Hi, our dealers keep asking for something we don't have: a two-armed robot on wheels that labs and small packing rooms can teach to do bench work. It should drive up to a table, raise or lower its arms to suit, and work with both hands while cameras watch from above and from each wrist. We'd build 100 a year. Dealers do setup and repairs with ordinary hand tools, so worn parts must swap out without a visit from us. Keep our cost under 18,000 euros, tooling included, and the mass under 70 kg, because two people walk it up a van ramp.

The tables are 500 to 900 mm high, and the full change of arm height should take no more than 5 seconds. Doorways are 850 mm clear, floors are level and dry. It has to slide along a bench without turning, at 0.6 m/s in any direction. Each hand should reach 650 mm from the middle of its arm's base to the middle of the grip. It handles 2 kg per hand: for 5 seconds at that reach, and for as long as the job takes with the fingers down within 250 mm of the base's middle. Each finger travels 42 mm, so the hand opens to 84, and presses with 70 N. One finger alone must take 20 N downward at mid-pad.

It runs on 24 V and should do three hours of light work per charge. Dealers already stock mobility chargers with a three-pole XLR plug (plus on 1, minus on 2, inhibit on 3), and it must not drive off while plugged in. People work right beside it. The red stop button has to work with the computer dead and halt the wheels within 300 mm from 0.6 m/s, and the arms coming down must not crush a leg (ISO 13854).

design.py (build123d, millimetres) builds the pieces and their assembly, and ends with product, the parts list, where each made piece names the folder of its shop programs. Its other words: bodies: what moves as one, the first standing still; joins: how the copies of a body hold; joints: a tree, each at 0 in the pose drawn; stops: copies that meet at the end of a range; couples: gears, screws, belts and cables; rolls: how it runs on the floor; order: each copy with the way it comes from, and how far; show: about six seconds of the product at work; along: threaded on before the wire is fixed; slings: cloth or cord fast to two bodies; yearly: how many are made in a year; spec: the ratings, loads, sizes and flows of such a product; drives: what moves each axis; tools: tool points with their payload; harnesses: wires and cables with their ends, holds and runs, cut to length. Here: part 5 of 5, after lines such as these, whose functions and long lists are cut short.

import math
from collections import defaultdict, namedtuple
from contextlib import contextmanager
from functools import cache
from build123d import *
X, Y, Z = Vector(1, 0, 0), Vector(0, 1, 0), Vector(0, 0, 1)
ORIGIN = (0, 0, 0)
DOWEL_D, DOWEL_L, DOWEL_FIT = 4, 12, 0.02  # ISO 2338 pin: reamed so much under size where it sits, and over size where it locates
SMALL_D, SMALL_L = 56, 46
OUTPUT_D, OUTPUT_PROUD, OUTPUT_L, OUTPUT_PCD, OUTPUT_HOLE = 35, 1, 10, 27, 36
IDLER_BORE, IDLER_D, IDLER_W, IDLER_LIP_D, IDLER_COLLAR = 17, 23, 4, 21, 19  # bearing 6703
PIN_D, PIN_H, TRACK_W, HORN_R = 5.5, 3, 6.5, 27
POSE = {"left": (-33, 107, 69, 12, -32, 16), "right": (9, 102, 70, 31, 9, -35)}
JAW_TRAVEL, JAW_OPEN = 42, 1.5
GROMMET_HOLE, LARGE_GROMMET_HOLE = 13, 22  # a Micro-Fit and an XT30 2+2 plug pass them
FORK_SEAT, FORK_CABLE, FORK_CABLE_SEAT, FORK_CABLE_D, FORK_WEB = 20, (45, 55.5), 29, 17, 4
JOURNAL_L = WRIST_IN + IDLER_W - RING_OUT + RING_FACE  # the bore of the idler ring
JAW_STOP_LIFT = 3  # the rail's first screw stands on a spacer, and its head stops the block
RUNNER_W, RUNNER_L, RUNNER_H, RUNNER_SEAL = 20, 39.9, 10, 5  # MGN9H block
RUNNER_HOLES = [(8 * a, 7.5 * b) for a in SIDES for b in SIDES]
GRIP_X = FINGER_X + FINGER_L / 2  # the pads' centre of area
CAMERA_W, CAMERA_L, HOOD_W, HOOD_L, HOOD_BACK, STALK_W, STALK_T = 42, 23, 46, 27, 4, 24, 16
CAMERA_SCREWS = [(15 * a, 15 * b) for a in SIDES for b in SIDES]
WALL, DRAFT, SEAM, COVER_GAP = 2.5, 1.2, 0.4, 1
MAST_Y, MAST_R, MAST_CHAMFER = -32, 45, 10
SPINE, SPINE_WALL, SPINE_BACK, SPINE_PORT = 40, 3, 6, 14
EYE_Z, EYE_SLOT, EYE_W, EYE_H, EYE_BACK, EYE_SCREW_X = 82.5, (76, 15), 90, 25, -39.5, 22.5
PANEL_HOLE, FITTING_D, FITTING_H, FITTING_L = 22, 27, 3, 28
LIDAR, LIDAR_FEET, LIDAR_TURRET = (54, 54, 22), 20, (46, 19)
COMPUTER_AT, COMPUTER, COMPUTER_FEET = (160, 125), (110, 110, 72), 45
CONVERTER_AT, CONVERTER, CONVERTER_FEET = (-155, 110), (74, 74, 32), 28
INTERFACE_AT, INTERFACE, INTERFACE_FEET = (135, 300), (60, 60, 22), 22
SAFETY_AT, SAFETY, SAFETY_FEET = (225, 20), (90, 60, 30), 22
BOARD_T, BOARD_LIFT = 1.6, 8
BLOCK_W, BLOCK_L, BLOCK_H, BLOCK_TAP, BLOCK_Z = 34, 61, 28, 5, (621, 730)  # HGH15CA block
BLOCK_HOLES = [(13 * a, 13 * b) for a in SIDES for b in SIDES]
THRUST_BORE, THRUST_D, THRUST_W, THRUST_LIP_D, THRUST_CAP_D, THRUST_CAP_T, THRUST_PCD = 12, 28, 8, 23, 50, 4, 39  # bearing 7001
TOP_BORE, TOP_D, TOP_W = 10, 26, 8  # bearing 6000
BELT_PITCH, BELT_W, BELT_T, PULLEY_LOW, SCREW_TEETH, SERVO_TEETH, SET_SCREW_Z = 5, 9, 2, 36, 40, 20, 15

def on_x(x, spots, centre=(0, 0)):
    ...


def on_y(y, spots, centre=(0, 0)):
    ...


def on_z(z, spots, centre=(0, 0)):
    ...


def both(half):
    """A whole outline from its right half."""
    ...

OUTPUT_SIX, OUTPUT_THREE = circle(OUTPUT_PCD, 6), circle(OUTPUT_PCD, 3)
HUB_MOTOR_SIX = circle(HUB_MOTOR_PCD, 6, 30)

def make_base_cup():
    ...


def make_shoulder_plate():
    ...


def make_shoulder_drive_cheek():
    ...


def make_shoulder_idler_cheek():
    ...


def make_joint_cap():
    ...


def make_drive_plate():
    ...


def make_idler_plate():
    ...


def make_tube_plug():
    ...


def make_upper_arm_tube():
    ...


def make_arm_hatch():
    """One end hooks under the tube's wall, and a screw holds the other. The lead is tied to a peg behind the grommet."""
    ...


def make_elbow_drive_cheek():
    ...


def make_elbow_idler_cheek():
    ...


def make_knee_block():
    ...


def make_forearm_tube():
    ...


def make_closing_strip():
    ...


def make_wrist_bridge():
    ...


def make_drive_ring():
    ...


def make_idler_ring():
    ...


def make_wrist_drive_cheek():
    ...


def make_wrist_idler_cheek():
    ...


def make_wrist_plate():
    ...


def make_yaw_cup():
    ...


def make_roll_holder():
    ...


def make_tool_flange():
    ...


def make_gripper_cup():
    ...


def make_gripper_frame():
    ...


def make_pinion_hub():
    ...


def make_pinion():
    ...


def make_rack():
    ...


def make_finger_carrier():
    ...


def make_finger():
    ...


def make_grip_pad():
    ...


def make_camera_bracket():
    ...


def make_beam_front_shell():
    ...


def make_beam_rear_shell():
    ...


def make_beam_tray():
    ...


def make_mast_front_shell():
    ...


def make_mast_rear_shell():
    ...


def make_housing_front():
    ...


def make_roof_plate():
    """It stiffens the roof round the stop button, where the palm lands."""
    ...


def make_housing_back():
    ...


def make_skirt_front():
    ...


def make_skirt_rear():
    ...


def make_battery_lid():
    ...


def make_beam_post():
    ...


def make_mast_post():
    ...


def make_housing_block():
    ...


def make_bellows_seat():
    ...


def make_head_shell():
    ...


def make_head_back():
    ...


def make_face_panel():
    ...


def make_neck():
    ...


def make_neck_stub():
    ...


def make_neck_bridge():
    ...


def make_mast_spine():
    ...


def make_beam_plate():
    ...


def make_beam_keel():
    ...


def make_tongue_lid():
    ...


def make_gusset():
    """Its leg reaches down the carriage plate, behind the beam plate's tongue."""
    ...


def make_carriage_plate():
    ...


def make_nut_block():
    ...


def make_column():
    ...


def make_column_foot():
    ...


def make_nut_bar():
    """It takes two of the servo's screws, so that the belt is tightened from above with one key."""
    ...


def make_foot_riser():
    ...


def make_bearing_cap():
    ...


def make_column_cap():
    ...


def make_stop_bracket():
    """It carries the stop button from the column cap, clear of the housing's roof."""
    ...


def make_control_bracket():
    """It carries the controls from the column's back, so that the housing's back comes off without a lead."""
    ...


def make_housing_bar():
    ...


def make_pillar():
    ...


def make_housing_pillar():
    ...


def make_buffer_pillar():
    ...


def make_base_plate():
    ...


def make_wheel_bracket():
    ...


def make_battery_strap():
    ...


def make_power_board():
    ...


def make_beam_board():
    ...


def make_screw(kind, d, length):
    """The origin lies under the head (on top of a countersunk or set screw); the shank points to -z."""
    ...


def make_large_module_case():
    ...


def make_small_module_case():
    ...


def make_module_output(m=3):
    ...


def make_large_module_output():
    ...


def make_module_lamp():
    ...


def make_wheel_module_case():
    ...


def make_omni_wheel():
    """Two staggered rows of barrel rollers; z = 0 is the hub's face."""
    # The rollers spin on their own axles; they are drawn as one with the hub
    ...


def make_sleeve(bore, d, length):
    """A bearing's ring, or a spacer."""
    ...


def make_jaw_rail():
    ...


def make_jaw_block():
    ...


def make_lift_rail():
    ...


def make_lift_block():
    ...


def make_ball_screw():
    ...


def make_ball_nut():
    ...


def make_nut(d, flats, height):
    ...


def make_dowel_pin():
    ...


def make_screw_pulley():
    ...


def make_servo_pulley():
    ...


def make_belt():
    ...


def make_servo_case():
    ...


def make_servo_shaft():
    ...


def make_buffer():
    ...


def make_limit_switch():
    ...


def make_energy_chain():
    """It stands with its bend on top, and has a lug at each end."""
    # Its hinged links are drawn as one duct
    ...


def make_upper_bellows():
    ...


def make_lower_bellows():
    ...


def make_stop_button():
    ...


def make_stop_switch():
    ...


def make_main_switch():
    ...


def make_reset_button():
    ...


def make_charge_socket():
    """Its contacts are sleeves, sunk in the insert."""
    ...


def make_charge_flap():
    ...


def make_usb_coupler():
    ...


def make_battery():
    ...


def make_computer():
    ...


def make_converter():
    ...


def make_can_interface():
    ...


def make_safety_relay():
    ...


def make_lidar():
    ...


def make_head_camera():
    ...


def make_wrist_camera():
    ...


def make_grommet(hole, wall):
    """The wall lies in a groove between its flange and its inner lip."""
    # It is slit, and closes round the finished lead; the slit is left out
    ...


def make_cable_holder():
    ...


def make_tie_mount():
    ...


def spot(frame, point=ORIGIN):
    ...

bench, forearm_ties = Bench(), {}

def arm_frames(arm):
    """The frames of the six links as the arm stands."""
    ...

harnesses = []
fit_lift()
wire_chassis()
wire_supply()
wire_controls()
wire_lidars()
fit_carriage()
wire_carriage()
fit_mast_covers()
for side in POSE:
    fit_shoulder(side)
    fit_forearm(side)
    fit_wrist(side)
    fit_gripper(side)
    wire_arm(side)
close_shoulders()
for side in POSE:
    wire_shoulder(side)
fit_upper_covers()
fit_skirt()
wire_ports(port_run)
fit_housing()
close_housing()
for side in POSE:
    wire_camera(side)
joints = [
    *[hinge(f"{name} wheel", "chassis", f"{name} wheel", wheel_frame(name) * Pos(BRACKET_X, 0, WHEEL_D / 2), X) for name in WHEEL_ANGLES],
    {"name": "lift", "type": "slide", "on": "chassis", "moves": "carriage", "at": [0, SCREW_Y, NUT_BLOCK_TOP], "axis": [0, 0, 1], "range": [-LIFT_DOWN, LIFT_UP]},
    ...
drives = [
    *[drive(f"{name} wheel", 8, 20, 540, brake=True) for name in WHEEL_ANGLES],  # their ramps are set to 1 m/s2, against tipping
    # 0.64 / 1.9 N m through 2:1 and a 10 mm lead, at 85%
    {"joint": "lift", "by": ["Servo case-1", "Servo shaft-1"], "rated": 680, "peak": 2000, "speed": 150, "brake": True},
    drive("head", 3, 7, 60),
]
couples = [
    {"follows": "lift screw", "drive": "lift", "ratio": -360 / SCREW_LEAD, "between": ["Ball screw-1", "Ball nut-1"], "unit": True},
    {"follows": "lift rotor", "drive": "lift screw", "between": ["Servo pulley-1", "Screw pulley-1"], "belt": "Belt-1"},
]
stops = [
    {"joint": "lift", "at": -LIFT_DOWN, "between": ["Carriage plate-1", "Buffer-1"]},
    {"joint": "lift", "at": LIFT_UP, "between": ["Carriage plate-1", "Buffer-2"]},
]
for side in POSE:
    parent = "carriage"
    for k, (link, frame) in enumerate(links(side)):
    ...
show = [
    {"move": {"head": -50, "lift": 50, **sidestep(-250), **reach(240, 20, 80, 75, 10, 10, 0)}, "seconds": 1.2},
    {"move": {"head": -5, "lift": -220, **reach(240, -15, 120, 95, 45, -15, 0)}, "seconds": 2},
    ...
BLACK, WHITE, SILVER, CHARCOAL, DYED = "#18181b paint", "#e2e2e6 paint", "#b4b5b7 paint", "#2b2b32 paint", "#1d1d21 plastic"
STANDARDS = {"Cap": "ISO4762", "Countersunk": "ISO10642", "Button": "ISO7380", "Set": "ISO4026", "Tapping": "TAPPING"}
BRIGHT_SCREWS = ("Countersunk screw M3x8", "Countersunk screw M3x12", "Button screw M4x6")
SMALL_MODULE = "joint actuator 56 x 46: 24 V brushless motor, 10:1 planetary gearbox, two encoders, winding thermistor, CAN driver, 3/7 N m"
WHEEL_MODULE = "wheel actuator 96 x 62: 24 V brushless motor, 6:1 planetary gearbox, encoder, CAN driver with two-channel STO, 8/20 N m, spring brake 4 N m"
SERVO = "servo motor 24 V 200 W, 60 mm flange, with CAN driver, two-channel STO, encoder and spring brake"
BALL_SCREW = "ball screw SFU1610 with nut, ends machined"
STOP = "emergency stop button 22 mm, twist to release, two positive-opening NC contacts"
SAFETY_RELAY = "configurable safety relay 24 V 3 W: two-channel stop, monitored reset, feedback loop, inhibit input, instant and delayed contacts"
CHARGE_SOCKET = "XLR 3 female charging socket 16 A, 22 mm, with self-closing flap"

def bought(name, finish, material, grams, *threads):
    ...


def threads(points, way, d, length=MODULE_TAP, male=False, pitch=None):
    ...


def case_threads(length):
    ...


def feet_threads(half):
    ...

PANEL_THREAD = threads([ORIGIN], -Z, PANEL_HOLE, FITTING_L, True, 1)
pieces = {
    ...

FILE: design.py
    "Small module case": bought(SMALL_MODULE, BLACK, "aluminium", 275, case_threads(SMALL_L)),
    "Small module output": bought(SMALL_MODULE, "aluminium", "aluminium", 25, threads(on_z(0, OUTPUT_SIX), -Z, 3)),
    "Small module lamp": bought(SMALL_MODULE, "#7dffb0 plastic", "PC", 0.1),
    "Wheel module case": bought(WHEEL_MODULE, BLACK, "aluminium", 780, threads(on_z(-OUTPUT_PROUD, HUB_MOTOR_SIX), -Z, 4)),
    "Wheel module output": bought(WHEEL_MODULE, "steel", "steel", 60, threads(on_z(0, OUTPUT_SIX), -Z, 4)),
    "Omni wheel": bought("double omni wheel 152 mm, 18 polyurethane rollers, 50 kg", "dark grey plastic", "aluminium", 850),
    "Servo case": bought(SERVO, BLACK, "steel", 1650),
    "Servo shaft": bought(SERVO, "steel", "steel", 72),
    "Ball screw": bought(BALL_SCREW, "steel", "steel", 1250, threads([(0, 0, PULLEY_LOW + 1)], -Z, 10, 8, True, 0.75)),
    "Ball nut": bought(BALL_SCREW, "steel", "steel", 230),
    "Lock nut": {"bought": "ISO4035 M10x0.75"},
    "Dowel pin": {"bought": f"ISO2338 {DOWEL_D}x{DOWEL_L}"},
    "Screw pulley": bought("timing pulley HTD 5M, 40 teeth, bore 12", "aluminium", "aluminium", 105, threads([(0, -13, SET_SCREW_Z)], Y, 4, 7)),
    "Servo pulley": bought("timing pulley HTD 5M, 20 teeth, bore 14", "aluminium", "aluminium", 28, threads([(0, -13, SET_SCREW_Z)], Y, 4, 6)),
    "Belt": bought("timing belt HTD 375-5M-9", "black rubber", "rubber", 14),
    "Lift rail": bought("linear guide HGR15 x 700 with HGH15CA blocks", "steel", "steel", 1015),
    "Lift block": bought("linear guide HGR15 x 700 with HGH15CA blocks", "steel", "steel", 180, threads(on_y(-BLOCK_H, BLOCK_HOLES), Y, 4, BLOCK_TAP)),
    "Jaw rail": bought("linear guide MGN9 x 90 with MGN9H block", "stainless steel", "stainless steel", 34),
    "Jaw block": bought("linear guide MGN9 x 90 with MGN9H block", "stainless steel", "stainless steel", 26, threads(on_x(RUNNER_H, RUNNER_HOLES), -X, 3, 3)),
    **{f"Idler bearing {ring}": bought("ball bearing 6703-ZZ, 17 x 23 x 4", "steel", "steel", 2) for ring in ("inner", "outer")},
    **{f"Thrust bearing {ring}": bought("angular-contact ball bearing 7001, 12 x 28 x 8", "steel", "steel", 10) for ring in ("inner", "outer")},
    **{f"Top bearing {ring}": {"bought": "BEARING 6000"} for ring in ("inner", "outer")},
    "Buffer": bought("polyurethane buffer 15 x 14 with M5 stud", "black rubber", "rubber", 6, threads([ORIGIN], -Z, 5, 10, True)),
    "Limit switch": bought("inductive proximity sensor 24 V, NC, 12 mm square, 4 mm range on all metals", "yellow plastic", "PBT", 20),
    "Energy chain": bought("energy chain 20 x 30, R38, with end brackets", "black plastic", "PA6", 130),
    "Upper bellows": bought("pleated way cover 80 wide, 7 folds", "#111113 plastic", "fabric", 45),
    "Lower bellows": bought("pleated way cover 80 wide, 10 folds", "#111113 plastic", "fabric", 60),
    "Stop switch": bought(STOP, "#d8d8da plastic", "PA6", 40, threads([ORIGIN], -Z, PANEL_HOLE, 48, True, 1)),
    "Stop button": bought(STOP, "#b8141e plastic", "PA6", 12),
    "Main switch": bought("rotary battery switch 48 V 50 A, 22 mm", "red plastic", "PA6", 35, PANEL_THREAD),
    "Reset button": bought("push button 22 mm, NO contact, with 24 V lamp", "blue plastic", "PA6", 18, PANEL_THREAD),
    "Charge socket": bought(CHARGE_SOCKET, "black plastic", "PA6", 25, PANEL_THREAD),
    "Charge flap": bought(CHARGE_SOCKET, "black plastic", "PA6", 2),
    "USB coupler": bought("USB 3 A panel coupler, 22 mm", "black plastic", "PA6", 15, PANEL_THREAD),
    "Panel nut": bought("panel nut M22x1", "black plastic", "PA6", 1.5, threads([ORIGIN], -Z, PANEL_HOLE, 4, False, 1)),
    "Battery": bought("LiFePO4 battery 24 V 20 Ah, with 50 A protection board (BMS), 40 A outlet fuse, 15 A charge fuse and thermistor", "#24467a plastic", "ABS", 5000),
    "Computer": bought("embedded computer 19 V 60 W with fan", "dark grey paint", "aluminium", 870, feet_threads(COMPUTER_FEET)),
    "Converter": bought("DC converter 24 V to 19 V, 5 A", "aluminium", "aluminium", 260, feet_threads(CONVERTER_FEET)),
    "CAN interface": bought("USB to CAN interface, three channels, 5 V", "black paint", "aluminium", 80, feet_threads(INTERFACE_FEET)),
    "Safety relay": bought(SAFETY_RELAY, "yellow plastic", "PA6", 150, feet_threads(SAFETY_FEET)),
    "Lidar": bought("360 degree laser scanner, class 1, 12 m, USB 5 V 2 W", "black plastic", "PC", 110, feet_threads(LIDAR_FEET)),
    "Head camera": bought("stereo depth camera 90 x 25 x 25, USB 5 V", "#101014 plastic", "aluminium", 72, threads(on_y(0, both([(EYE_SCREW_X, 0)])), -Y, 3, 5)),
    "Wrist camera": bought("short-range stereo camera 42 x 42 x 23, USB 5 V", "#101014 plastic", "aluminium", 60, threads(on_x(HOOD_BACK, CAMERA_SCREWS), X, 2, 5)),
    **{name: bought(f"slit strain-relief grommet, grooved for a {hole} mm hole in a {wall:g} mm wall", "black rubber", "rubber", grams)
       for name, hole, wall, grams in (("Grommet", GROMMET_HOLE, FORK_WEB, 1.4), ("Long grommet", GROMMET_HOLE, JOURNAL_L, 2),
                                       ("Large grommet", LARGE_GROMMET_HOLE, WALL, 3.2))},
    "Tie mount": bought("self-adhesive cable tie mount 12 x 12", "white plastic", "PA6", 0.3),
    "Cable holder": bought("self-adhesive silicone cable clip", "black rubber", "silicone", 0.6),
    "Stop spacer": bought("steel spacer 3.2 x 5.5 x 3", "zinc steel", "steel", 0.4),
    "Board spacer": bought("nylon spacer 3.2 x 6 x 8", "white plastic", "PA6", 0.2),
    "Mast spacer": bought("nylon spacer 4.3 x 10 x 22.5", "black plastic", "PA6", 1.6),
    **{name: {"bought": f"{STANDARDS[name.split()[0]]} {name.split()[2]}", "finish": "zinc steel" if name in BRIGHT_SCREWS else "blackened steel"}
       for name in bench.places if name.split()[0] in STANDARDS},
}


def copies(piece, shape):
    return [place * shape for place in bench.places[piece]]


if __name__ == "__main__":
    assembly = Compound(children=[
        *copies("Base plate", make_base_plate()),  # Base plate
        *copies("Wheel bracket", make_wheel_bracket()),  # Wheel bracket
        *copies("Wheel module case", make_wheel_module_case()),  # Wheel module case

        *copies("Wheel module output", make_module_output(4)),  # Wheel module output
        *copies("Omni wheel", make_omni_wheel()),  # Omni wheel
        *copies("Pillar", make_pillar()),  # Pillar
        *copies("Computer", make_computer()),  # Computer
        *copies("Converter", make_converter()),  # Converter
        *copies("CAN interface", make_can_interface()),  # CAN interface
        *copies("Safety relay", make_safety_relay()),  # Safety relay
        *copies("Board spacer", make_sleeve(3.2, 6, BOARD_LIFT)),  # Board spacer
        *copies("Power board", make_power_board()),  # Power board
        *copies("Battery", make_battery()),  # Battery
        *copies("Battery strap", make_battery_strap()),  # Battery strap
        *copies("Column foot", make_column_foot()),  # Column foot
        *copies("Thrust bearing outer", make_sleeve(18.1, THRUST_D, THRUST_W)),  # Thrust bearing outer
        *copies("Thrust bearing inner", make_sleeve(THRUST_BORE, 18, THRUST_W)),  # Thrust bearing inner
        *copies("Bearing cap", make_bearing_cap()),  # Bearing cap
        *copies("Column", make_column()),  # Column
        *copies("Buffer pillar", make_buffer_pillar()),  # Buffer pillar
        *copies("Buffer", make_buffer()),  # Buffer
        *copies("Lift rail", make_lift_rail()),  # Lift rail
        *copies("Lift block", make_lift_block()),  # Lift block
        *copies("Ball screw", make_ball_screw()),  # Ball screw
        *copies("Ball nut", make_ball_nut()),  # Ball nut
        *copies("Nut block", make_nut_block()),  # Nut block
        *copies("Servo case", make_servo_case()),  # Servo case
        *copies("Servo shaft", make_servo_shaft()),  # Servo shaft
        *copies("Nut bar", make_nut_bar()),  # Nut bar
        *copies("Screw pulley", make_screw_pulley()),  # Screw pulley
        *copies("Servo pulley", make_servo_pulley()),  # Servo pulley
        *copies("Lock nut", make_nut(10, 16, 5)),  # Lock nut
        *copies("Belt", make_belt()),  # Belt
        *copies("Top bearing outer", make_sleeve(15.7, TOP_D, TOP_W)),  # Top bearing outer
        *copies("Top bearing inner", make_sleeve(TOP_BORE, 15.1, TOP_W)),  # Top bearing inner
        *copies("Column cap", make_column_cap()),  # Column cap
        *copies("Stop bracket", make_stop_bracket()),  # Stop bracket
        *copies("Control bracket", make_control_bracket()),  # Control bracket
        *copies("Limit switch", make_limit_switch()),  # Limit switch
        *copies("Foot riser", make_foot_riser()),  # Foot riser
        *copies("Housing bar", make_housing_bar()),  # Housing bar
        *copies("Housing pillar", make_housing_pillar()),  # Housing pillar
        *copies("Tie mount", make_tie_mount()),  # Tie mount
        *copies("Beam plate", make_beam_plate()),  # Beam plate
        *copies("Gusset", make_gusset()),  # Gusset
        *copies("Carriage plate", make_carriage_plate()),  # Carriage plate
        *copies("Energy chain", make_energy_chain()),  # Energy chain
        *copies("Beam board", make_beam_board()),  # Beam board
        *copies("Mast spine", make_mast_spine()),  # Mast spine
        *copies("Beam keel", make_beam_keel()),  # Beam keel
        *copies("Tongue lid", make_tongue_lid()),  # Tongue lid
        *copies("Neck bridge", make_neck_bridge()),  # Neck bridge
        *copies("Drive plate", make_drive_plate()),  # Drive plate
        *copies("Small module case", make_small_module_case()),  # Small module case
        *copies("Small module output", make_module_output()),  # Small module output
        *copies("Small module lamp", make_module_lamp()),  # Small module lamp
        *copies("Neck", make_neck()),  # Neck
        *copies("Neck stub", make_neck_stub()),  # Neck stub
        *copies("Head camera", make_head_camera()),  # Head camera
        *copies("Idler plate", make_idler_plate()),  # Idler plate
        *copies("Idler bearing outer", make_sleeve(19.5, IDLER_D, IDLER_W)),  # Idler bearing outer
        *copies("Idler bearing inner", make_sleeve(IDLER_BORE, 19.4, IDLER_W)),  # Idler bearing inner
        *copies("Mast front shell", make_mast_front_shell()),  # Mast front shell
        *copies("Mast post", make_mast_post()),  # Mast post
        *copies("Mast spacer", make_sleeve(4.3, 10, MAST_R - WALL - SPINE / 2)),  # Mast spacer
        *copies("Mast rear shell", make_mast_rear_shell()),  # Mast rear shell
        *copies("Base cup", make_base_cup()),  # Base cup
        *copies("Large module case", make_large_module_case()),  # Large module case
        *copies("Large module output", make_large_module_output()),  # Large module output
        *copies("Large module lamp", make_module_lamp()),  # Large module lamp
        *copies("Shoulder plate", make_shoulder_plate()),  # Shoulder plate
        *copies("Dowel pin", make_dowel_pin()),  # Dowel pin
        *copies("Upper arm tube", make_upper_arm_tube()),  # Upper arm tube
        *copies("Grommet", make_grommet(GROMMET_HOLE, FORK_WEB)),  # Grommet
        *copies("Long grommet", make_grommet(GROMMET_HOLE, JOURNAL_L)),  # Long grommet
        *copies("Tube plug", make_tube_plug()),  # Tube plug
        *copies("Shoulder drive cheek", make_shoulder_drive_cheek()),  # Shoulder drive cheek
        *copies("Joint cap", make_joint_cap()),  # Joint cap
        *copies("Shoulder idler cheek", make_shoulder_idler_cheek()),  # Shoulder idler cheek
        *copies("Elbow idler cheek", make_elbow_idler_cheek()),  # Elbow idler cheek
        *copies("Forearm tube", make_forearm_tube()),  # Forearm tube
        *copies("Knee block", make_knee_block()),  # Knee block
        *copies("Wrist bridge", make_wrist_bridge()),  # Wrist bridge
        *copies("Idler ring", make_idler_ring()),  # Idler ring
        *copies("Drive ring", make_drive_ring()),  # Drive ring
        *copies("Elbow drive cheek", make_elbow_drive_cheek()),  # Elbow drive cheek
        *copies("Closing strip", make_closing_strip()),  # Closing strip
        *copies("Arm hatch", make_arm_hatch()),  # Arm hatch
        *copies("Large grommet", make_grommet(LARGE_GROMMET_HOLE, WALL)),  # Large grommet
        *copies("Wrist drive cheek", make_wrist_drive_cheek()),  # Wrist drive cheek
        *copies("Roll holder", make_roll_holder()),  # Roll holder
        *copies("Yaw cup", make_yaw_cup()),  # Yaw cup
        *copies("Wrist plate", make_wrist_plate()),  # Wrist plate
        *copies("Wrist idler cheek", make_wrist_idler_cheek()),  # Wrist idler cheek
        *copies("Tool flange", make_tool_flange()),  # Tool flange
        *copies("Gripper cup", make_gripper_cup()),  # Gripper cup
        *copies("Gripper frame", make_gripper_frame()),  # Gripper frame
        *copies("Camera bracket", make_camera_bracket()),  # Camera bracket
        *copies("Wrist camera", make_wrist_camera()),  # Wrist camera
        *copies("Pinion hub", make_pinion_hub()),  # Pinion hub
        *copies("Pinion", make_pinion()),  # Pinion
        *copies("Jaw rail", make_jaw_rail()),  # Jaw rail
        *copies("Jaw block", make_jaw_block()),  # Jaw block
        *copies("Stop spacer", make_sleeve(3.2, PIN_D, JAW_STOP_LIFT)),  # Stop spacer
        *copies("Rack", make_rack()),  # Rack
        *copies("Finger carrier", make_finger_carrier()),  # Finger carrier
        *copies("Finger", make_finger()),  # Finger
        *copies("Grip pad", make_grip_pad()),  # Grip pad
        *copies("Beam rear shell", make_beam_rear_shell()),  # Beam rear shell
        *copies("Beam post", make_beam_post()),  # Beam post
        *copies("Beam front shell", make_beam_front_shell()),  # Beam front shell
        *copies("Beam tray", make_beam_tray()),  # Beam tray
        *copies("Head shell", make_head_shell()),  # Head shell
        *copies("Face panel", make_face_panel()),  # Face panel
        *copies("Head back", make_head_back()),  # Head back
        *copies("Skirt front", make_skirt_front()),  # Skirt front
        *copies("Main switch", make_main_switch()),  # Main switch
        *copies("Panel nut", make_nut(PANEL_HOLE, 27, -4)),  # Panel nut
        *copies("Charge socket", make_charge_socket()),  # Charge socket
        *copies("Charge flap", make_charge_flap()),  # Charge flap
        *copies("Reset button", make_reset_button()),  # Reset button
        *copies("Lidar", make_lidar()),  # Lidar
        *copies("USB coupler", make_usb_coupler()),  # USB coupler
        *copies("Housing front", make_housing_front()),  # Housing front
        *copies("Housing block", make_housing_block()),  # Housing block
        *copies("Bellows seat", make_bellows_seat()),  # Bellows seat
        *copies("Roof plate", make_roof_plate()),  # Roof plate
        *copies("Stop switch", make_stop_switch()),  # Stop switch
        *copies("Stop button", make_stop_button()),  # Stop button
        *copies("Skirt rear", make_skirt_rear()),  # Skirt rear
        *copies("Housing back", make_housing_back()),  # Housing back
        *copies("Battery lid", make_battery_lid()),  # Battery lid
        *copies("Upper bellows", make_upper_bellows()),  # Upper bellows
        *copies("Lower bellows", make_lower_bellows()),  # Lower bellows
        *copies("Cable holder", make_cable_holder()),  # Cable holder
        *copies("Button screw M3x6", make_screw("Button", 3, 6)),  # Button screw M3x6
        *copies("Button screw M3x8", make_screw("Button", 3, 8)),  # Button screw M3x8
        *copies("Button screw M4x10", make_screw("Button", 4, 10)),  # Button screw M4x10
        *copies("Button screw M4x30", make_screw("Button", 4, 30)),  # Button screw M4x30
        *copies("Button screw M4x6", make_screw("Button", 4, 6)),  # Button screw M4x6
        *copies("Button screw M5x12", make_screw("Button", 5, 12)),  # Button screw M5x12
        *copies("Cap screw M2x6", make_screw("Cap", 2, 6)),  # Cap screw M2x6
        *copies("Cap screw M3x10", make_screw("Cap", 3, 10)),  # Cap screw M3x10
        *copies("Cap screw M3x12", make_screw("Cap", 3, 12)),  # Cap screw M3x12
        *copies("Cap screw M3x16", make_screw("Cap", 3, 16)),  # Cap screw M3x16
        *copies("Cap screw M3x45", make_screw("Cap", 3, 45)),  # Cap screw M3x45
        *copies("Cap screw M3x6", make_screw("Cap", 3, 6)),  # Cap screw M3x6
        *copies("Cap screw M3x8", make_screw("Cap", 3, 8)),  # Cap screw M3x8
        *copies("Cap screw M4x12", make_screw("Cap", 4, 12)),  # Cap screw M4x12
        *copies("Cap screw M4x14", make_screw("Cap", 4, 14)),  # Cap screw M4x14
        *copies("Cap screw M4x16", make_screw("Cap", 4, 16)),  # Cap screw M4x16
        *copies("Cap screw M4x20", make_screw("Cap", 4, 20)),  # Cap screw M4x20
        *copies("Cap screw M4x25", make_screw("Cap", 4, 25)),  # Cap screw M4x25
        *copies("Cap screw M4x45", make_screw("Cap", 4, 45)),  # Cap screw M4x45
        *copies("Cap screw M4x6", make_screw("Cap", 4, 6)),  # Cap screw M4x6
        *copies("Cap screw M4x8", make_screw("Cap", 4, 8)),  # Cap screw M4x8
        *copies("Cap screw M5x16", make_screw("Cap", 5, 16)),  # Cap screw M5x16
        *copies("Cap screw M5x20", make_screw("Cap", 5, 20)),  # Cap screw M5x20
        *copies("Cap screw M5x25", make_screw("Cap", 5, 25)),  # Cap screw M5x25
        *copies("Cap screw M6x20", make_screw("Cap", 6, 20)),  # Cap screw M6x20
        *copies("Cap screw M6x45", make_screw("Cap", 6, 45)),  # Cap screw M6x45
        *copies("Cap screw M6x55", make_screw("Cap", 6, 55)),  # Cap screw M6x55
        *copies("Cap screw M8x30", make_screw("Cap", 8, 30)),  # Cap screw M8x30
        *copies("Countersunk screw M3x10", make_screw("Countersunk", 3, 10)),  # Countersunk screw M3x10
        *copies("Countersunk screw M3x12", make_screw("Countersunk", 3, 12)),  # Countersunk screw M3x12
        *copies("Countersunk screw M3x6", make_screw("Countersunk", 3, 6)),  # Countersunk screw M3x6
        *copies("Countersunk screw M3x8", make_screw("Countersunk", 3, 8)),  # Countersunk screw M3x8
        *copies("Countersunk screw M4x12", make_screw("Countersunk", 4, 12)),  # Countersunk screw M4x12
        *copies("Countersunk screw M5x20", make_screw("Countersunk", 5, 20)),  # Countersunk screw M5x20
        *copies("Set screw M4x6", make_screw("Set", 4, 6)),  # Set screw M4x6
        *copies("Tapping screw 2.9x13", make_screw("Tapping", 2.9, 13)),  # Tapping screw 2.9x13
        *copies("Tapping screw 2.9x19", make_screw("Tapping", 2.9, 19)),  # Tapping screw 2.9x19
        *copies("Tapping screw 2.9x6.5", make_screw("Tapping", 2.9, 6.5)),  # Tapping screw 2.9x6.5
    ])

product = {
    "name": "Dual-arm wheeled lift robot",
    "yearly": 100,
    "pieces": pieces,
    "bodies": dict(bench.bodies),
    "joins": bench.joins,
    "joints": joints,
    "drives": drives,
    "couples": couples,
    "stops": stops,
    "rolls": {"along": [1, 0, 0], "wheels": [["rear wheel", "Omni wheel-3"]]},
    "slings": [[name, "chassis", "carriage"] for name in ("Upper bellows-1", "Lower bellows-1", "Energy chain-1")],
    "tools": [{"on": bench.named[f"{arm} frame"], "at": spot(arm_frames(arm)[5], (GRIP_X, 0, 0)), "payload_kg": 2} for arm in POSE],
    "harnesses": harnesses,
    "order": bench.order,
    "show": show,
    "spec": {"grams": 55000, "volts": 24,
             "work": [{"drive": f"{arm} grip", "by": "motor", "out": f"{arm} upper jaw", "travel": JAW_TRAVEL, "newtons": 70, "rated": 1500} for arm in POSE],
             "loads": [{"on": bench.named[f"{arm} upper jaw pad"], "newtons": 20, "way": [0, 0, -1]} for arm in POSE]},
}
